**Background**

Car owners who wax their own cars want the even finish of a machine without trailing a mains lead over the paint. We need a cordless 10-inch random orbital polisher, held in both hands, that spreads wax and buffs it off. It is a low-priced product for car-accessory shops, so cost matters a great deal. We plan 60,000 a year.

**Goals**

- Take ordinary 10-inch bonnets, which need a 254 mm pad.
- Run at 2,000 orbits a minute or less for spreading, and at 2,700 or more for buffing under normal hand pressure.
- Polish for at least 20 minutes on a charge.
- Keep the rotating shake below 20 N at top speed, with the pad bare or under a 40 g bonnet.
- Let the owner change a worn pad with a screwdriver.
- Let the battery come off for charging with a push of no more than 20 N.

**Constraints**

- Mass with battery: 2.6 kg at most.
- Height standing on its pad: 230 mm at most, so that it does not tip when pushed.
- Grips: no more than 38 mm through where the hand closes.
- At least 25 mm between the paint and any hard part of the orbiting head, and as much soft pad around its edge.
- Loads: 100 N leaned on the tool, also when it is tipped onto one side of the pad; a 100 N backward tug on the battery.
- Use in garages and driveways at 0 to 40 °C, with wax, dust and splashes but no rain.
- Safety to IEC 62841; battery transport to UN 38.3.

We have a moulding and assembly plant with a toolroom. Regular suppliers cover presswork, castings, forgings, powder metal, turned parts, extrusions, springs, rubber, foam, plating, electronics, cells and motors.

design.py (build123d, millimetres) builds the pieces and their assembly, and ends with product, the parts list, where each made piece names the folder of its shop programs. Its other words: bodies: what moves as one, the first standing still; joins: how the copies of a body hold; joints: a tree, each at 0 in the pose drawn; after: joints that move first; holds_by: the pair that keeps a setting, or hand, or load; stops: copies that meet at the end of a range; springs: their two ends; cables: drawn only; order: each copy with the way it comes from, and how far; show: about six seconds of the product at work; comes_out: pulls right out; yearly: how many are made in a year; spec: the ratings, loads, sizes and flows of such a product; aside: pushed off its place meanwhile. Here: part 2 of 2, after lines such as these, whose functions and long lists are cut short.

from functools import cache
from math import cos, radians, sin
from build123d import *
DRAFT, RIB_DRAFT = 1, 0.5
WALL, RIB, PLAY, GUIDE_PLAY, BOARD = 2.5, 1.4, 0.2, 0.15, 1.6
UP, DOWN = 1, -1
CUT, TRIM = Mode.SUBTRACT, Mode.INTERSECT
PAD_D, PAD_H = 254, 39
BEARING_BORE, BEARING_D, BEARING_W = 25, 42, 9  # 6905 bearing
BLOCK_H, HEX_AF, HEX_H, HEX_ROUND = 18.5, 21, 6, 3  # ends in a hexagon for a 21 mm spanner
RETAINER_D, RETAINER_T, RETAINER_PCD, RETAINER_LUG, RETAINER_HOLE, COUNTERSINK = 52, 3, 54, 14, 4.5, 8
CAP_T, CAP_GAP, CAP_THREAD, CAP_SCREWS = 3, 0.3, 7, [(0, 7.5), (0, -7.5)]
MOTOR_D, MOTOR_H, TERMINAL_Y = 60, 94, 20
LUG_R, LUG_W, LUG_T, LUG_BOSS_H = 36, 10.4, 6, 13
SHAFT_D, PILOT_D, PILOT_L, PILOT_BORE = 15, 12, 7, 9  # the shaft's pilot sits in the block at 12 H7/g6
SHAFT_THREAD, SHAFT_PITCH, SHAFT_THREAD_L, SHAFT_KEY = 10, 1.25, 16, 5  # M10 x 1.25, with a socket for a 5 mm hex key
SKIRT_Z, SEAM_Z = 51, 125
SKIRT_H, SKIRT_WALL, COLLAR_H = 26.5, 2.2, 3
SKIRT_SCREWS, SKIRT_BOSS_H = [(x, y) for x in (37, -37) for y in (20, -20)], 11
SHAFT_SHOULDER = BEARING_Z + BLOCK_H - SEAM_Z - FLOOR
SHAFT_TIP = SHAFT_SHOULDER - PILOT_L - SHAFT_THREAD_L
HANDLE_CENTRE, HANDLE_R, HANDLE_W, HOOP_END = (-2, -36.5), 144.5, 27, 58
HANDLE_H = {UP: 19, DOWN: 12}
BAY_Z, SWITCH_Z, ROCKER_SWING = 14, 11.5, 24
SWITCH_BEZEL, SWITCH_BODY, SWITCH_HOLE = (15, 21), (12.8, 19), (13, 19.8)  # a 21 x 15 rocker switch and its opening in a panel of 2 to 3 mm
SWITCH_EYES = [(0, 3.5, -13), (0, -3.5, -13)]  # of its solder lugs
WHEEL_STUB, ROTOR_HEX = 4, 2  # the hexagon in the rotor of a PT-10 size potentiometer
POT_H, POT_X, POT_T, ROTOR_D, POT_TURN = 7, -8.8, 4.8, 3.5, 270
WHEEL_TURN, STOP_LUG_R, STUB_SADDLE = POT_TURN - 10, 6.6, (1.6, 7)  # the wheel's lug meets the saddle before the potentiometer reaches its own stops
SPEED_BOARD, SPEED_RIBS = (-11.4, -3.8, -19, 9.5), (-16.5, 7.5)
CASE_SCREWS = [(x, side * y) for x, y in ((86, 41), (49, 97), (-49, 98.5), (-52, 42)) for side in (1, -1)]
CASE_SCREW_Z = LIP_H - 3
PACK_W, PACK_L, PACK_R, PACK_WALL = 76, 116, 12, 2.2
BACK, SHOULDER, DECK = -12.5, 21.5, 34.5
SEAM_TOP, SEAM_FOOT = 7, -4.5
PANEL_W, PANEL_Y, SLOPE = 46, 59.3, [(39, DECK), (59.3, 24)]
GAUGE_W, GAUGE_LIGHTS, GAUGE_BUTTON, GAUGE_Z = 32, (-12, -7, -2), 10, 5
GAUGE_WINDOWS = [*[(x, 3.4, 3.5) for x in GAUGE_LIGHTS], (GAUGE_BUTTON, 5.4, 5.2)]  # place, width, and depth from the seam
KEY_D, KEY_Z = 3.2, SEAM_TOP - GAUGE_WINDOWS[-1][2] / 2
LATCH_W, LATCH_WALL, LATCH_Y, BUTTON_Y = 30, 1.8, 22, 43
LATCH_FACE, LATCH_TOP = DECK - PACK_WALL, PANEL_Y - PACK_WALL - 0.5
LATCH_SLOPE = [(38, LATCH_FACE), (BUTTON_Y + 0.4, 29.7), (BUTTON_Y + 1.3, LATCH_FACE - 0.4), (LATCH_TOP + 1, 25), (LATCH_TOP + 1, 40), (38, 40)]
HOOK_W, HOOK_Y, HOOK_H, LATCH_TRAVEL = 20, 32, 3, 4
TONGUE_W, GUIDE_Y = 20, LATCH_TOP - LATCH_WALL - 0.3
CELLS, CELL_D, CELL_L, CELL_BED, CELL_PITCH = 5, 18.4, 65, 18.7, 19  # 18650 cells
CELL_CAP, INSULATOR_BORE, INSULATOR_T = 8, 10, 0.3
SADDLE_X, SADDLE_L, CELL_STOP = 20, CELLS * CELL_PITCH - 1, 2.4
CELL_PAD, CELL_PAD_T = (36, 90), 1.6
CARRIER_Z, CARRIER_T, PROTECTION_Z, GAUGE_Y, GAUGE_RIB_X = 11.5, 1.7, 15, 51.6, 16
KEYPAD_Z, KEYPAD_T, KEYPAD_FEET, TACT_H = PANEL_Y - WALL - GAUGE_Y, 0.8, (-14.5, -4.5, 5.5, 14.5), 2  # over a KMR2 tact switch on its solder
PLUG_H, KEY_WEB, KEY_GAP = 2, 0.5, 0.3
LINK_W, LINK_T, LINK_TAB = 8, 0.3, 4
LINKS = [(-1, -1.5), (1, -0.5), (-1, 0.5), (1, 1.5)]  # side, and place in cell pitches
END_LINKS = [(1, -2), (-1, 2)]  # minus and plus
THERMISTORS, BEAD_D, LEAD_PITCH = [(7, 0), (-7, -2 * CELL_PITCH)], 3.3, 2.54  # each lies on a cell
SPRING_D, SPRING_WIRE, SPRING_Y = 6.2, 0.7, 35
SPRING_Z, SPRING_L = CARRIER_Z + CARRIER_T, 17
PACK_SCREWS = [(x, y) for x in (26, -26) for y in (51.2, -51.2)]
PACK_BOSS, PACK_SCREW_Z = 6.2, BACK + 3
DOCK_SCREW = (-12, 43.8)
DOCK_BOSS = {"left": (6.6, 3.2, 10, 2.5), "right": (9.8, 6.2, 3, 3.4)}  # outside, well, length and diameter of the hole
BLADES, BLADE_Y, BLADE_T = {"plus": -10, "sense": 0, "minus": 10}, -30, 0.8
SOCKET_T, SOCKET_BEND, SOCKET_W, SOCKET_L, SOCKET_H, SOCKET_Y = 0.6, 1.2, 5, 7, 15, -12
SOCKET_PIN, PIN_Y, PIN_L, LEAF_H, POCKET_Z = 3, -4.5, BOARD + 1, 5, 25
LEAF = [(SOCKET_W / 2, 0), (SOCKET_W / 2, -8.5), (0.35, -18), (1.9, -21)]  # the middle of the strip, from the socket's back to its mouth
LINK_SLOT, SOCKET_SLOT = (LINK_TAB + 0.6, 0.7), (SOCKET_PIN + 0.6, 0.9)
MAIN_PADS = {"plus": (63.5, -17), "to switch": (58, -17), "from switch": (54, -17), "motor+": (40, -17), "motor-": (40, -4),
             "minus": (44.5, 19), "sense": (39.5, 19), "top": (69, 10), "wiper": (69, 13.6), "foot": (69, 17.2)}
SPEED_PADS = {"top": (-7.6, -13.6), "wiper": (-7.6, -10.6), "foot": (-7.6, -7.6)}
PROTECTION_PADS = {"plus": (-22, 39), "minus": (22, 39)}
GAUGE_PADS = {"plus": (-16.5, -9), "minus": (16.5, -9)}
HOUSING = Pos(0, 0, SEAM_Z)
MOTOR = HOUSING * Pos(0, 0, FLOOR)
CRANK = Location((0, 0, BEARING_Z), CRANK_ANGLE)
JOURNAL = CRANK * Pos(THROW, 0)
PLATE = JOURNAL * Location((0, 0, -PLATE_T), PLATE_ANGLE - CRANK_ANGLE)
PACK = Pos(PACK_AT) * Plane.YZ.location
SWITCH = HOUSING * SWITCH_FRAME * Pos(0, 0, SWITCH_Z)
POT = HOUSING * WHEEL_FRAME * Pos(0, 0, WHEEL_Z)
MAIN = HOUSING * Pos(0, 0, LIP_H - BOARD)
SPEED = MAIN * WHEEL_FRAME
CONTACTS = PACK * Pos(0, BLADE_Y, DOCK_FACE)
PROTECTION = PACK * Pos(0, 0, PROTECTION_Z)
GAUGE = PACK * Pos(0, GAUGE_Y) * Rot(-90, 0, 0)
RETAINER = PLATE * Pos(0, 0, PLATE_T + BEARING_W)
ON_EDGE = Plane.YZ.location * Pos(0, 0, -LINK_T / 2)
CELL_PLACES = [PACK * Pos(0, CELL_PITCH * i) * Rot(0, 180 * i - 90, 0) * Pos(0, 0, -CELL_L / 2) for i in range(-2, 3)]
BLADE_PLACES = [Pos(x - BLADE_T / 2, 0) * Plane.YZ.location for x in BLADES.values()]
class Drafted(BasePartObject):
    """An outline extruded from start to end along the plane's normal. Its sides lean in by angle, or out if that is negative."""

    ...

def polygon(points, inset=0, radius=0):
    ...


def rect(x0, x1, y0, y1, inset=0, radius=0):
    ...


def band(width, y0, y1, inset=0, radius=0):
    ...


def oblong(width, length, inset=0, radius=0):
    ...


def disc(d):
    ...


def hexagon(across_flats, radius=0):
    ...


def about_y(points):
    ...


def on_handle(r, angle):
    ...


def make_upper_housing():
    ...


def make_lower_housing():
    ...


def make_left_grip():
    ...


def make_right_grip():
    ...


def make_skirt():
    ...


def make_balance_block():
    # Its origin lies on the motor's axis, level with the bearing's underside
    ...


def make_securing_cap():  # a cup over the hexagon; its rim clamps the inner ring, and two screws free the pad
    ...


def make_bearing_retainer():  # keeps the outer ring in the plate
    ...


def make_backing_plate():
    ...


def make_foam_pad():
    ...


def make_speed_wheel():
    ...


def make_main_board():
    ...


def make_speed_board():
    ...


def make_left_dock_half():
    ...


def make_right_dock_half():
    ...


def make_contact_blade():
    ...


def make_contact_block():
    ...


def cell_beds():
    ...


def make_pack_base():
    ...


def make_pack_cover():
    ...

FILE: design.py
def latch_form():
    with BuildPart() as form:
        Drafted(band(LATCH_W, LATCH_Y, LATCH_TOP, radius=2), SPRING_Z + LATCH_TRAVEL, LATCH_FACE, RIB_DRAFT)
        Drafted(polygon(LATCH_SLOPE), -20, 20, 0, Plane.YZ, CUT)
        fillet(form.edges(Select.NEW).filter_by_position(Axis.Y, BUTTON_Y + 2, PANEL_Y).filter_by_position(Axis.Z, 25, DECK), 1.2)
        Drafted(band(TONGUE_W, GUIDE_Y, LATCH_TOP), SPRING_Z + LATCH_TRAVEL, SPRING_Z, RIB_DRAFT)  # guide tongue under the button
        with BuildSketch(Plane((0, 50, 29.1), (1, 0, 0), (0, 7.5, 14.3))):  # finger recess
            RectangleRounded(LATCH_W - 6, 11, 2)
        extrude(amount=0.6, both=True, mode=CUT)
        with BuildPart():
            Drafted(band(HOOK_W, LATCH_Y, HOOK_Y + GUIDE_PLAY), SPRING_Z + LATCH_TRAVEL, DECK + HOOK_H, RIB_DRAFT)
            split(bisect_by=Plane((0, HOOK_Y - 0.7, DECK + HOOK_H), z_dir=(0, 1, -2)))  # lead-in
    return form.part


def make_pack_latch():
    seat = SPRING_Z + SPRING_L
    with BuildPart() as room:
        Drafted(band(LATCH_W, LATCH_Y, LATCH_TOP, LATCH_WALL, 1), SPRING_Z, seat, RIB_DRAFT)
        Drafted(polygon(LATCH_SLOPE, -LATCH_WALL), -20, 20, 0, Plane.YZ, CUT)
        Drafted(band(HOOK_W, LATCH_Y + 2.5, HOOK_Y, 2), seat - 1, DECK - 1, RIB_DRAFT)
        with Locations((0, SPRING_Y)):
            Drafted(disc(4.2), seat - 5, seat, -DRAFT, mode=CUT)
            Drafted(disc(2), seat - 5, seat)
    with BuildPart() as part:
        add(latch_form())
        add(room, mode=CUT)
    return part.part


def make_latch_spring():
    with BuildPart() as part:
        with BuildSketch():
            Circle(SPRING_D / 2)
            Circle(SPRING_D / 2 - SPRING_WIRE, mode=CUT)
        extrude(amount=SPRING_L)
    return part.part


def make_cell_carrier():  # holds the cells down, carries board and spring, and guides the latch's tongue
    with BuildPart() as part:
        with GridLocations(SADDLE_X, 0, 3, 1):  # the middle saddle takes the spring's force
            Drafted(oblong(RIB, SADDLE_L), CARRIER_Z, 5, RIB_DRAFT)
        add(cell_beds(), mode=CUT)
        side = CELL_L / 2 - PLAY
        Drafted(polygon(about_y([(side, -47.5), (side, 47.5), (12, 47.5), (12, GUIDE_Y)]), radius=1.5), CARRIER_Z, SPRING_Z)
        Drafted(band(TONGUE_W, GUIDE_Y - CARRIER_T, GUIDE_Y), CARRIER_Z, SPRING_Z + 5)
        with Locations(THERMISTORS):
            Drafted(disc(BEAD_D + 2), CARRIER_Z, SPRING_Z, -DRAFT, mode=CUT)
        with GridLocations(CELL_L - 9, 0, 2, 1):
            Drafted(oblong(RIB, 80), SPRING_Z, PROTECTION_Z)
        with Locations((0, SPRING_Y)):
            Drafted(disc(4.4), SPRING_Z, SPRING_Z + 5)
            Drafted(disc(2), SPRING_Z + 5, SPRING_Z, mode=CUT)
    return part.part


def make_cell_pad():  # foam, squeezed by a third, that presses the cells against the carrier
    with BuildPart() as part:
        extrude(oblong(*CELL_PAD, radius=2), CELL_PAD_T)
    return part.part


def make_insulating_ring():  # keeps the link off the can's rim at a cell's plus end
    with BuildPart() as part:
        extrude(disc(CELL_D), INSULATOR_T)
        Hole(INSULATOR_BORE / 2)
    return part.part


def link(length):
    # A strip welded across cell ends, with a tab that is soldered into the board
    tip = PROTECTION_Z + BOARD + 1
    return about_y([(length / 2, -LINK_W / 2), (length / 2, LINK_W / 2), (3, LINK_W / 2), (3, PROTECTION_Z), (LINK_TAB / 2, PROTECTION_Z), (LINK_TAB / 2, tip)])


def make_cell_link():
    with BuildPart() as part:
        extrude(polygon(link(CELL_PITCH + LINK_W), radius=0.3), LINK_T)
    return part.part


def make_end_link():
    with BuildPart() as part:
        extrude(polygon(link(LINK_W), radius=0.3), LINK_T)
    return part.part


def link_at(side, place):
    return side * (CELL_L + LINK_T) / 2, place * CELL_PITCH


@cache
def make_socket_contact():
    # A channel on two solder pins, with two leaves that the blade spreads by 0.3 each
    with BuildPart() as part:
        with BuildSketch(Plane.XY.offset(-PIN_L)):
            with BuildLine():
                FilletPolyline(*about_y(LEAF[::-1]), radius=SOCKET_BEND + SOCKET_T / 2)
            trace(line_width=SOCKET_T)
        extrude(amount=PIN_L + SOCKET_H)
        with BuildSketch(Plane.YZ) as side:
            add([rect(-25, 1, SOCKET_H - LEAF_H, SOCKET_H), rect(-SOCKET_L, 1, 0, SOCKET_H), Pos(PIN_Y, 0) * oblong(SOCKET_PIN, 3 * PIN_L)])
            fillet(side.vertices(), 0.3)
        extrude(amount=SOCKET_W, both=True, mode=TRIM)
    return part.part


def protection_outline():
    return polygon(about_y([(35.3, -45), (35.3, 44), (18, 44), (18, LATCH_Y - 3)]), radius=1)


def make_protection_board():  # slotted for links and sockets
    with BuildPart() as part:
        with BuildSketch():
            add(protection_outline())
            with Locations([link_at(*place) for place in LINKS + END_LINKS]):
                SlotOverall(*LINK_SLOT, rotation=90, mode=CUT)
            with Locations([(x, SOCKET_Y + PIN_Y) for x in BLADES.values()]), GridLocations(SOCKET_W, 0, 2, 1):
                SlotOverall(*SOCKET_SLOT, rotation=90, mode=CUT)
            with Locations(THERMISTORS), GridLocations(LEAD_PITCH, 0, 2, 1):
                Circle(0.7 / 2, mode=CUT)
        extrude(amount=BOARD)
    return part.part


def gauge_outline():
    with BuildSketch() as sketch:
        add(band(39, PLAY - CARRIER_Z, 6.5, radius=1))
        with GridLocations(2 * GAUGE_RIB_X, 0, 2, 1):
            add(band(2, 2.5, 8, radius=0.5), mode=CUT)
    return sketch.face()


def make_gauge_board():  # stands in two slotted ribs
    with BuildPart() as part:
        extrude(gauge_outline(), BOARD)
    return part.part


def keypad_form():
    with BuildPart() as form:
        Drafted(band(GAUGE_W - 2, -SEAM_TOP - 1, -0.8, radius=0.5), KEYPAD_Z - KEYPAD_T, KEYPAD_Z, 0)  # flange
        for x, width, depth in GAUGE_WINDOWS:
            with Locations((x, depth / 2 - SEAM_TOP)):
                Drafted(oblong(width, depth, -PLAY, 0.3), KEYPAD_Z, KEYPAD_Z + PLUG_H, 0)
        with Locations((GAUGE_BUTTON, -KEY_Z)):
            Drafted(disc(KEY_D), KEYPAD_Z, KEYPAD_Z + WALL + PLAY)
    return form.part


def make_gauge_keypad():
    """Stands on the gauge board and plugs the four windows, squeezed all round: three light pipes, and a key on a thin web, just below the panel's face."""
    web = KEYPAD_Z + PLUG_H - KEY_WEB
    with BuildPart() as part:
        add(keypad_form())
        with Locations([(x, -GAUGE_Z - 1) for x in KEYPAD_FEET]):
            Drafted(oblong(1, 3), KEYPAD_Z - KEYPAD_T, BOARD)
        with Locations((GAUGE_BUTTON, -KEY_Z)):
            Drafted(disc(KEY_D + 1.2), BOARD, web, 0, mode=CUT)
            Drafted(disc(KEY_D - 1), web, BOARD + TACT_H + KEY_GAP)
    return part.part


# Bought parts

def motor_bracket():
    with BuildSketch() as sketch:
        Circle(MOTOR_D / 2)
        with PolarLocations(LUG_R - 5, 3):
            SlotCenterToCenter(10, LUG_W)
    return sketch.face()


def make_motor():
    with BuildPart() as part:
        extrude(motor_bracket(), -LUG_T)
        Drafted(disc(MOTOR_D), 0, MOTOR_H, 0)
        Drafted(disc(26), -LUG_T - 5, MOTOR_H + 5, 0)
        Drafted(disc(SHAFT_D + 0.1), -LUG_T - 5, MOTOR_H, 0, mode=CUT)
        with PolarLocations(LUG_R, 3):
            Hole(5.5 / 2)
        with Locations((0, 0, MOTOR_H - 22)), PolarLocations(MOTOR_D / 2, 8):
            Cylinder(4.5, 6, rotation=(0, 90, 0), mode=CUT)
        with Locations((0, 0, -LUG_T)), PolarLocations(21, 6):
            Cylinder(4.5, 6, mode=CUT)
        with GridLocations(0, 2 * TERMINAL_Y, 1, 2):
            Drafted(oblong(4.8, 0.8), MOTOR_H, MOTOR_H + 7, 0)
    return part.part


def make_motor_shaft():
    with BuildPart() as part:
        Drafted(disc(SHAFT_D), SHAFT_SHOULDER, MOTOR_H - 0.1, 0)
        Drafted(disc(PILOT_D - 0.01), SHAFT_SHOULDER, SHAFT_SHOULDER - PILOT_L, 0)
        Drafted(disc(SHAFT_THREAD), SHAFT_SHOULDER, SHAFT_TIP, 0)
        chamfer(part.edges().group_by(Axis.Z)[0], 0.8)
        Drafted(hexagon(SHAFT_KEY), SHAFT_TIP, SHAFT_TIP + 6, 0, mode=CUT)
    return part.part


def ball_track(play=0):
    return Pos((BEARING_BORE + BEARING_D) / 4, BEARING_W / 2) * disc(4.8 - play)


def make_inner_ring():
    with BuildPart() as part:
        with BuildSketch(Plane.XZ):
            add(rect(BEARING_BORE / 2, 15.1, 0, BEARING_W))
            add(ball_track(), mode=CUT)
        revolve()
    return part.part


def make_outer_ring():  # with the balls and seals
    with BuildPart() as part:
        with BuildSketch(Plane.XZ):
            add([rect(18.5, BEARING_D / 2, 0, BEARING_W), rect(15.15, 19, 0.3, BEARING_W - 0.3), ball_track(0.04)])
        revolve()
    return part.part


def make_switch():
    width, length = SWITCH_BODY
    with BuildPart() as part:
        Drafted(oblong(*SWITCH_BEZEL, radius=0.8), 0, 2, 10)
        Drafted(oblong(width, length), 0, -11, 0)
        Drafted(oblong(5, SWITCH_HOLE[1]), 0, -WALL - 1, 0)
        Drafted(polygon(about_y([(SWITCH_HOLE[1] / 2 + 0.5, -WALL - 0.05), (length / 2, -8)])), -2.5, 2.5, 0, Plane.YZ)
        Drafted(oblong(11, 17), 2, -5, 0, mode=CUT)
        with Locations(SWITCH_EYES):
            Box(3.7, 0.8, 4)
            Cylinder(0.9, 1, rotation=(90, 0, 0), mode=CUT)
    return part.part


def make_rocker():
    with BuildPart() as part:
        Drafted(polygon(about_y([(0, 2.4), (7.6, 3.4), (8.2, 0), (0, -3)])), -5.4, 5.4, 0, Plane.YZ)
    return part.part


def make_potentiometer():
    with BuildPart() as part:
        with BuildSketch(Plane.YZ.offset(POT_X)):
            Circle(5.15)
            add(band(8, -POT_H, 0))
            Circle(ROTOR_D / 2 + 0.05, mode=CUT)
        extrude(amount=POT_T)
    return part.part


def make_pot_rotor():
    with BuildPart() as part:
        with BuildSketch(Plane.XY.offset(POT_X)):
            Circle(ROTOR_D / 2)
            add(hexagon(ROTOR_HEX), mode=CUT)
        extrude(amount=POT_T)
    return part.part

def make_cell():
    rim = CELL_L - INSULATOR_T
    with BuildPart() as part:
        Drafted(disc(CELL_D), 0, rim, 0)
        Drafted(disc(CELL_D - 5), rim - 1, rim, 0, mode=CUT)
        Drafted(disc(CELL_CAP), 0, CELL_L, 0)
    return part.part


def make_thermistor():
    with BuildPart() as part:
        Sphere(BEAD_D / 2)
        with GridLocations(LEAD_PITCH, 0, 2, 1):
            Drafted(disc(0.6), 0, 7, 0)
    return part.part


@cache
def make_screw(d, length, pointed=True, countersunk=False):
    """A cross-recessed screw with a pan or countersunk head."""
    head = [(d / 2, -d / 2), (d, 0), (0, 0)] if countersunk else [(d / 2, 0), (0.94 * d, 0), (0.94 * d, 0.45 * d), (0.6 * d, 0.8 * d), (0, 0.8 * d)]
    tip = [(0.1 * d, -length), (d / 2, 0.8 * d - length)] if pointed else [(d / 2, -length)]
    with BuildPart() as part:
        with BuildSketch(Plane.XZ):
            Polygon((0, -length), *tip, *head)
        revolve()
        with Locations((0, 0, head[-1][1])), PolarLocations(0, 2, angular_range=180):
            Box(d, 0.2 * d, 0.8 * d, mode=CUT)
    return part.part


if __name__ == "__main__":
    assembly = Compound(children=[
        HOUSING * make_lower_housing(),  # Lower housing-1
        HOUSING * make_upper_housing(),  # Upper housing-1
        HOUSING * make_left_grip(),  # Left grip-1
        HOUSING * make_right_grip(),  # Right grip-1
        *[HOUSING * Pos(*at, CASE_SCREW_Z) * Rot(180, 0, 0) * make_screw(4, 14) for at in CASE_SCREWS],  # Housing screw
        MOTOR * make_motor(),  # Motor-1
        MOTOR * make_motor_shaft(),  # Motor shaft-1
        *[MOTOR * at * Pos(0, 0, -LUG_T) * Rot(180, 0, 0) * make_screw(5, 18) for at in PolarLocations(LUG_R, 3)],  # Motor screw
        Pos(0, 0, SKIRT_Z) * make_skirt(),  # Skirt-1
        *[MOTOR * Pos(*at, -SKIRT_WALL) * Rot(180, 0, 0) * make_screw(3, 12) for at in SKIRT_SCREWS],  # Skirt screw
        CRANK * make_balance_block(),  # Balance block-1
        JOURNAL * make_inner_ring(),  # Bearing inner ring-1
        JOURNAL * make_outer_ring(),  # Bearing outer ring-1
        JOURNAL * make_securing_cap(),  # Securing cap-1
        *[JOURNAL * Pos(*at, -HEX_H - CAP_GAP - CAP_T) * Rot(180, 0, 0) * make_screw(3, 8, pointed=False) for at in CAP_SCREWS],  # Cap screw
        PLATE * make_backing_plate(),  # Backing plate-1
        RETAINER * make_bearing_retainer(),  # Bearing retainer-1
        *[RETAINER * at * Pos(0, 0, RETAINER_T) * make_screw(4, 12, countersunk=True) for at in PolarLocations(RETAINER_PCD / 2, 4)],  # Retainer screw
        PLATE * Pos(0, 0, -PAD_H) * make_foam_pad(),  # Foam pad-1
        SWITCH * make_switch(),  # Switch-1
        SWITCH * Rot(ROCKER_SWING / 2, 0, 0) * make_rocker(),  # Switch rocker-1
        MAIN * make_main_board(),  # Main board-1
        SPEED * make_speed_board(),  # Speed board-1
        POT * make_potentiometer(),  # Potentiometer-1
        POT * Rot(0, 90, 0) * make_pot_rotor(),  # Potentiometer rotor-1
        POT * Rot(0, 90, 0) * make_speed_wheel(),  # Speed wheel-1
        PACK * make_left_dock_half(),  # Left dock half-1
        PACK * make_right_dock_half(),  # Right dock half-1
        PACK * Pos(-DOCK_BOSS["right"][2], *DOCK_SCREW) * Rot(0, -90, 0) * make_screw(3, 12),  # Dock screw-1
        CONTACTS * make_contact_block(),  # Contact block-1
        *[CONTACTS * at * make_contact_blade() for at in BLADE_PLACES],  # Contact blade
        PACK * make_pack_base(),  # Pack base-1
        PACK * make_pack_cover(),  # Pack cover-1
        *[PACK * Pos(*at, PACK_SCREW_Z) * Rot(180, 0, 0) * make_screw(3, 25) for at in PACK_SCREWS],  # Pack screw
        PACK * make_pack_latch(),  # Pack latch-1
        PACK * Pos(0, SPRING_Y, SPRING_Z) * make_latch_spring(),  # Latch spring-1
        PACK * make_cell_carrier(),  # Cell carrier-1
        PACK * Pos(0, 0, BACK + PACK_WALL) * make_cell_pad(),  # Cell pad-1
        *[at * make_cell() for at in CELL_PLACES],  # Cell
        *[at * Pos(0, 0, CELL_L - INSULATOR_T) * make_insulating_ring() for at in CELL_PLACES],  # Insulating ring
        *[PACK * Pos(link_at(*at)) * ON_EDGE * make_cell_link() for at in LINKS],  # Cell link
        *[PACK * Pos(link_at(*at)) * ON_EDGE * make_end_link() for at in END_LINKS],  # End link
        PROTECTION * make_protection_board(),  # Protection board-1
        *[PROTECTION * Pos(x, SOCKET_Y, BOARD) * make_socket_contact() for x in BLADES.values()],  # Socket contact
        *[PACK * Pos(*at, (CELL_D + BEAD_D) / 2) * make_thermistor() for at in THERMISTORS],  # Thermistor
        GAUGE * make_gauge_board(),  # Gauge board-1
        GAUGE * make_gauge_keypad(),  # Gauge keypad-1
    ])


def at(place, *point):
    return list((place * Pos(*point)).position)


def way(place, *vector):
    return list(Vector(at(place, *vector)) - place.position)


def copies(name, count):
    return [f"{name}-{i + 1}" for i in range(count)]


def put(names, source=None, travel=0):
    step = {"put": [names] if isinstance(names, str) else names}
    return {**step, "from": source, "travel": travel} if source else step


def wire(d, colour, *stops, body="frame"):
    return {"d": d, "finish": f"{colour} rubber", "through": [[body, point, heading] for point, heading in stops]}


ABOVE, BELOW, FRONT, REAR, LEFT, RIGHT = [0, 0, 1], [0, 0, -1], [1, 0, 0], [-1, 0, 0], [0, 1, 0], [0, -1, 0]
TAB = {name: at(CONTACTS, x, 0, 12.5) for name, x in BLADES.items()}
PAD = {name: at(MAIN, *point, BOARD) for name, point in MAIN_PADS.items()}
PLUG = {name: [(at(MAIN, *MAIN_PADS[name], z), BELOW) for z in (18, BOARD)] for name in ("to switch", "from switch")}
GREY, DARK = "#d9dadb plastic", "#77797c plastic"
MADE = {
    "Upper housing": ("ABS", GREY), "Lower housing": ("ABS", GREY), "Left grip": ("TPE", DARK), "Right grip": ("TPE", DARK),
    "Skirt": ("ABS", GREY), "Balance block": ("sintered steel", "steel"), "Securing cap": ("zinc", "zinc"),
    "Backing plate": ("PA6-GF30", GREY), "Bearing retainer": ("steel DC01", "zinc steel"), "Foam pad": ("foam", "#e4e4e4 plastic"),
    "Speed wheel": ("PA6-GF30", DARK), "Speed board": ("FR4", "green plastic"), "Main board": ("FR4", "green plastic"),
    "Left dock half": ("PA6-GF30", GREY), "Right dock half": ("PA6-GF30", GREY),
    "Contact block": ("PA6-GF30 V0", DARK), "Contact blade": ("brass C260", "silver"),
    "Pack base": ("PC-ABS V0", GREY), "Pack cover": ("PC-ABS V0", GREY), "Cell carrier": ("PC-ABS V0", DARK),
    "Pack latch": ("acetal (POM)", GREY), "Latch spring": ("spring steel", "steel"), "Cell pad": ("foam", "black plastic"),
    "Cell link": ("steel DC01", "nickel"), "End link": ("steel DC01", "nickel"), "Insulating ring": ("card", "#5c6f62 plastic"), "Gauge keypad": ("silicone", "clear"),
    "Socket contact": ("phosphor bronze", "silver"), "Protection board": ("FR4", "green plastic"), "Gauge board": ("FR4", "green plastic"),
}
MOTOR_UNIT = "brushed DC motor 18 V 95 W, 4500 rpm at no load, 60 x 105, with inner fan and three-lug bracket"
BEARING_UNIT = "sealed ball bearing 6905-2RS 25 x 42 x 9"
SWITCH_UNIT = "snap-in rocker switch 21 x 15 with solder lugs, 24 V 10 A"
POT_UNIT = "long-life potentiometer 10 mm with a 2 mm hexagon in its rotor, 10k linear, 270 degrees"

product = {
    "name": "Cordless 10-inch random orbital polisher",
    "yearly": 60000,
    "pieces": {
        **{name: {"folder": name.lower().replace(" ", "_"), "material": material, "finish": finish} for name, (material, finish) in MADE.items()},
        "Motor": {"bought": MOTOR_UNIT, "material": "steel", "finish": "zinc steel", "grams": 720},
        "Motor shaft": {"bought": MOTOR_UNIT, "material": "steel", "finish": "steel", "grams": 100,
                        "threads": [{"male": True, "d": SHAFT_THREAD, "pitch": SHAFT_PITCH, "from": [0, 0, SHAFT_SHOULDER - PILOT_L], "to": [0, 0, SHAFT_TIP]}]},
        "Bearing inner ring": {"bought": BEARING_UNIT, "material": "steel", "finish": "steel", "grams": 16},
        "Bearing outer ring": {"bought": BEARING_UNIT, "material": "steel", "finish": "steel", "grams": 26},
        "Switch": {"bought": SWITCH_UNIT, "material": "PA6", "finish": GREY, "grams": 4},
        "Switch rocker": {"bought": SWITCH_UNIT, "material": "PA6", "finish": GREY, "grams": 1},
        "Potentiometer": {"bought": POT_UNIT, "material": "PA6", "finish": "black plastic", "grams": 1},
        "Potentiometer rotor": {"bought": POT_UNIT, "material": "PA6", "finish": "white plastic", "grams": 0.1},
        "Cell": {"bought": "flat-top lithium-ion cell INR18650, 3.6 V 2 Ah", "material": "steel", "finish": "green plastic", "grams": 44},  # in a sleeved, nickel-plated steel can
        "Thermistor": {"bought": "NTC thermistor 10k, 3.3 mm bead with leads at 2.54", "material": "epoxy", "finish": "black plastic", "grams": 0.2},
        "Housing screw": {"bought": "TAPPING 4x14"},
        "Motor screw": {"bought": "TAPPING 5x18"},
        "Skirt screw": {"bought": "TAPPING 3x12"},
        "Dock screw": {"bought": "TAPPING 3x12"},
        "Pack screw": {"bought": "TAPPING 3x25"},
        "Cap screw": {"bought": "ISO7045 M3x8"},  # with a nylon locking patch
        "Retainer screw": {"bought": "countersunk tapping screw 4x12, cross recess", "material": "steel", "finish": "zinc steel", "grams": 1,
                           "threads": [{"male": True, "d": 4, "pitch": -1.8, "from": [0, 0, -2], "to": [0, 0, -12]}]},
    },
    "bodies": {
        "frame": ["Lower housing-1"],
        "crank": ["Motor shaft-1", "Balance block-1", "Bearing inner ring-1", "Securing cap-1", *copies("Cap screw", 2)],
        "pad": ["Backing plate-1", "Bearing outer ring-1", "Bearing retainer-1", *copies("Retainer screw", 4), "Foam pad-1"],
        "rocker": ["Switch rocker-1"],
        "wheel": ["Potentiometer rotor-1", "Speed wheel-1"],
        "pack": ["Pack cover-1", "Pack base-1", *copies("Pack screw", 4), "Cell carrier-1", *copies("Cell", 5), *copies("Cell link", 4), *copies("End link", 2),
                 "Protection board-1", *copies("Socket contact", 3), *copies("Thermistor", 2), *copies("Insulating ring", 5),
                 "Gauge board-1", "Gauge keypad-1", "Cell pad-1", "Latch spring-1"],
        "latch": ["Pack latch-1"],
    },
    "joins": [
        ["Foam pad-1", "Backing plate-1", "glue"],
        ["Cell pad-1", "Pack base-1", "glue"],
        *[[ring, cell, "glue"] for ring, cell in zip(copies("Insulating ring", CELLS), copies("Cell", CELLS))],
        ["Bearing outer ring-1", "Backing plate-1", "press"],
        ["Motor shaft-1", "Balance block-1", "glue"],  # medium thread locker on the degreased thread
        ["Switch-1", "Upper housing-1", "snap"],
        *[[grip, "Lower housing-1", "snap"] for grip in ("Left grip-1", "Right grip-1")],  # the barbs catch in both housings
        ["Potentiometer-1", "Speed board-1", "solder"],
        *[["Contact block-1", blade, "overmould"] for blade in copies("Contact blade", 3)],
        *[[f"Cell link-{i}", f"Cell-{i + k}", "weld"] for i in range(1, CELLS) for k in (0, 1)],  # spot welds
        ["End link-1", "Cell-1", "weld"], ["End link-2", "Cell-5", "weld"],
        *[[name, "Protection board-1", "solder"] for name in copies("Cell link", 4) + copies("End link", 2) + copies("Socket contact", 3) + copies("Thermistor", 2)],
    ],
    "joints": [
        {"name": "motor", "type": "hinge", "on": "frame", "moves": "crank", "at": at(MOTOR, 0, 0, 0), "axis": BELOW},
        {"name": "pad spin", "type": "hinge", "on": "crank", "moves": "pad", "at": at(JOURNAL, 0, 0, BEARING_W / 2), "axis": BELOW},
        {"name": "switch", "type": "hinge", "on": "frame", "moves": "rocker", "at": at(SWITCH, 0, 0, 0), "axis": way(SWITCH, -1, 0, 0), "range": [0, ROCKER_SWING],
         "holds_by": ["Switch-1", "Switch rocker-1"]},
        {"name": "speed", "type": "hinge", "on": "frame", "moves": "wheel", "at": at(POT, POT_X + POT_T / 2, 0, 0), "axis": way(POT, 1, 0, 0), "range": [-WHEEL_TURN / 2, WHEEL_TURN / 2],
         "holds_by": ["Potentiometer-1", "Potentiometer rotor-1"]},
        {"name": "pack", "type": "slide", "on": "frame", "moves": "pack", "at": at(PACK, 0, -20, DECK), "axis": ABOVE, "range": [0, 65], "comes_out": True,
         "after": {"latch": LATCH_TRAVEL}, "holds_by": ["Pack latch-1", "Left dock half-1"]},  # the hook catches in both dock halves
        {"name": "latch", "type": "slide", "on": "pack", "moves": "latch", "at": at(PACK, 0, SPRING_Y, 25), "axis": REAR, "range": [0, LATCH_TRAVEL]},
    ],
    "stops": [
        {"joint": "pack", "at": 0, "between": ["Pack cover-1", "Left dock half-1"]},  # it meets both dock halves
        {"joint": "latch", "at": 0, "between": ["Pack latch-1", "Pack cover-1"]},
        {"joint": "latch", "at": LATCH_TRAVEL, "between": ["Pack latch-1", "Cell carrier-1"]},
        *[{"joint": "speed", "at": side * WHEEL_TURN / 2, "between": ["Speed wheel-1", "Lower housing-1"]} for side in (1, -1)],
    ],
    "springs": [{"copy": "Latch spring-1", "from": ["pack", at(PACK, 0, SPRING_Y, SPRING_Z)], "to": ["latch", at(PACK, 0, SPRING_Y, SPRING_Z + SPRING_L)]}],
    "cables": [  # the wires have push-on sleeves at the blades and the motor, and slack for opening the housings
        wire(2.1, "red", (TAB["plus"], FRONT), ([-28, -26, 112], [1, -1, 0]), ([0, -37, 120], FRONT), ([40, -14, 116], FRONT), ([57, -15, 115], FRONT),
             (at(MAIN, *MAIN_PADS["plus"], 0), ABOVE)),
        # The switch comes with two leads soldered sideways into its lugs and sleeved; their JST VH plug passes through its opening
        wire(2.1, "red", (at(SWITCH, *SWITCH_EYES[0]), way(SWITCH, 0, 1, 0)), ([78, -43, 130], [-1, 2, 0]), ([70, -22, 143], [-1, 1, 2]), *PLUG["to switch"]),
        wire(2.1, "red", (at(SWITCH, *SWITCH_EYES[1]), way(SWITCH, 1, 1, 0)), (at(SWITCH, 6, 8, -14), way(SWITCH, 0, 1, 0)), ([93, -40, 132], [-1, 2, 0]),
             ([70, -14, 150], [-2, 0, 1]), *PLUG["from switch"]),
        wire(2.1, "black", (TAB["minus"], FRONT), ([-28, 26, 116], [1, 1, 1]), ([0, 37, 134], FRONT), ([30, 19, 138], [1, -1, 0]), (PAD["minus"], BELOW)),
        wire(1.2, "white", (TAB["sense"], FRONT), ([-31, 19, 113], [1, 2, 1]), ([0, 37, 130], FRONT), ([30, 22, 134], [1, -1, 0]), (PAD["sense"], BELOW)),
        wire(2.1, "red", (PAD["motor+"], ABOVE), ([33, -18, 170], [-1, 0, 2]), (at(MOTOR, 2, -TERMINAL_Y, MOTOR_H + 5), REAR)),
        wire(2.1, "blue", (PAD["motor-"], ABOVE), ([35, 8, 170], [-1, 1, 2]), (at(MOTOR, 2, TERMINAL_Y, MOTOR_H + 5), REAR)),
        *[wire(1.2, "yellow", (PAD[name], ABOVE), ([76, 36, SEAM_Z + z], [1, 3, 0]), (at(SPEED, -11, -20, z), way(SPEED, 1, 0, 0)),
               (at(SPEED, -2.5, SPEED_RIBS[0], z), way(SPEED, -1, 2, 0)), (at(SPEED, *SPEED_PADS[name], BOARD), BELOW))
          for name, z in zip(SPEED_PADS, (6, 8, 10))],
        *[wire(1.2, colour, (at(PROTECTION, *PROTECTION_PADS[name], BOARD), [1, 0, 2]), (at(PACK, GAUGE_PADS[name][0], GAUGE_Y - 2.5, SPRING_Z), REAR),
               (at(GAUGE, *GAUGE_PADS[name], 0), ABOVE), body="pack")
          for name, colour in (("plus", "red"), ("minus", "black"))],
    ],
    "order": [
        {"group": "pack board", "steps": [put("Protection board-1"), put(copies("Socket contact", 3), FRONT, 10), put(copies("Thermistor", 2), REAR, 10)]},
        {"group": "cell block", "steps": [
            put("Cell carrier-1"), put(copies("Cell", 5), REAR, 15), put(copies("Insulating ring", 5)[::2], RIGHT, 10), put(copies("Insulating ring", 5)[1::2], LEFT, 10),
            put(["Cell link-1", "Cell link-3", "End link-2"], RIGHT, 10), put(["Cell link-2", "Cell link-4", "End link-1"], LEFT, 10), put("@pack board", FRONT, 10)]},
        {"group": "gauge", "steps": [put("Gauge board-1"), put("Gauge keypad-1", ABOVE, 10)]},
        {"group": "pack", "steps": [
            put("Pack base-1"), put("Cell pad-1", FRONT, 25), put("@gauge", FRONT, 20), put("@cell block", FRONT, 25), put("Latch spring-1", FRONT, 15),
            put("Pack latch-1", FRONT, 20), put("Pack cover-1", FRONT, 50), put(copies("Pack screw", 4), REAR, 20)]},
        {"group": "contacts", "steps": [put(copies("Contact blade", 3), REAR, 20), put("Contact block-1", FRONT, 20)]},  # the block is moulded round the blades
        {"group": "dock", "steps": [put("Left dock half-1"), put("@contacts", RIGHT, 30), put("Right dock half-1", RIGHT, 30), put("Dock screw-1", RIGHT, 45)]},
        {"group": "speed control", "steps": [put("Speed board-1"), put(["Potentiometer-1", "Potentiometer rotor-1"], ABOVE, 10), put("Speed wheel-1", way(POT, 1, 0, 0), 10)]},
        {"group": "hood", "steps": [put("Upper housing-1"), put(["Switch-1", "Switch rocker-1"], ABOVE, 25)]},
        {"group": "pad unit", "steps": [
            put("Backing plate-1"), put(["Bearing outer ring-1", "Bearing inner ring-1"], ABOVE, 20), put("Bearing retainer-1", ABOVE, 15),
            put(copies("Retainer screw", 4), ABOVE, 20), put("Foam pad-1", BELOW, 10)]},
        {"group": "tool", "steps": [
            put("Lower housing-1"), put(["Motor-1", "Motor shaft-1"], BELOW, 110), put(copies("Motor screw", 3), BELOW, 25),
            put("@dock", ABOVE, 45), put("Main board-1", ABOVE, 10), put("@speed control", ABOVE, 20),
            put("@hood", ABOVE, 75), put(copies("Housing screw", 8), BELOW, 55), put("Left grip-1", LEFT, 25), put("Right grip-1", RIGHT, 25),
            put("Skirt-1", BELOW, 40), put(copies("Skirt screw", 4), BELOW, 20),
            put("Balance block-1", BELOW, 30),  # tightened to 15 N m with a ring spanner, against a hex key in the shaft
            put("@pad unit", BELOW, 25), put("Securing cap-1", BELOW, 50), put(copies("Cap screw", 2), BELOW, 50)]},
        put("@pack"),
        {**put("@tool", BELOW, 100), "aside": {"Pack latch-1": [-LATCH_TRAVEL, 0, 0]}},  # in use the pack is slid down onto the tool
    ],
    "show": [
        {"move": {"latch": LATCH_TRAVEL}, "seconds": 0.3}, {"move": {"pack": 50}, "seconds": 0.6}, {"move": {"pack": 0}, "seconds": 0.6}, {"move": {"latch": 0}, "seconds": 0.2},
        {"move": {"switch": ROCKER_SWING}, "seconds": 0.3}, {"move": {"speed": WHEEL_TURN / 2}, "seconds": 0.6},
        {"move": {"motor": 2880, "pad spin": -2520}, "seconds": 4, "steady": True},
    ],
    "spec": {"volts": 18, "watts": 95, "run_hours": 0.35, "grams": 2200, "size": [254, 254, 207],
             "loads": [{"on": "Upper housing-1", "newtons": 100, "way": BELOW, "at": [*on_handle(HANDLE_R, 0), SEAM_Z + HANDLE_H[UP]]},
                       {"on": "Backing plate-1", "newtons": 100, "way": ABOVE, "at": at(PLATE, 85, 0, 0)},  # working on the pad's edge
                       {"on": "Pack base-1", "newtons": 100, "way": REAR, "at": at(PACK, 0, 0, BACK)},
                       {"joint": "motor", "newton_metres": 0.25}]},
}
product["pieces"]["Socket contact"]["flexible"] = True
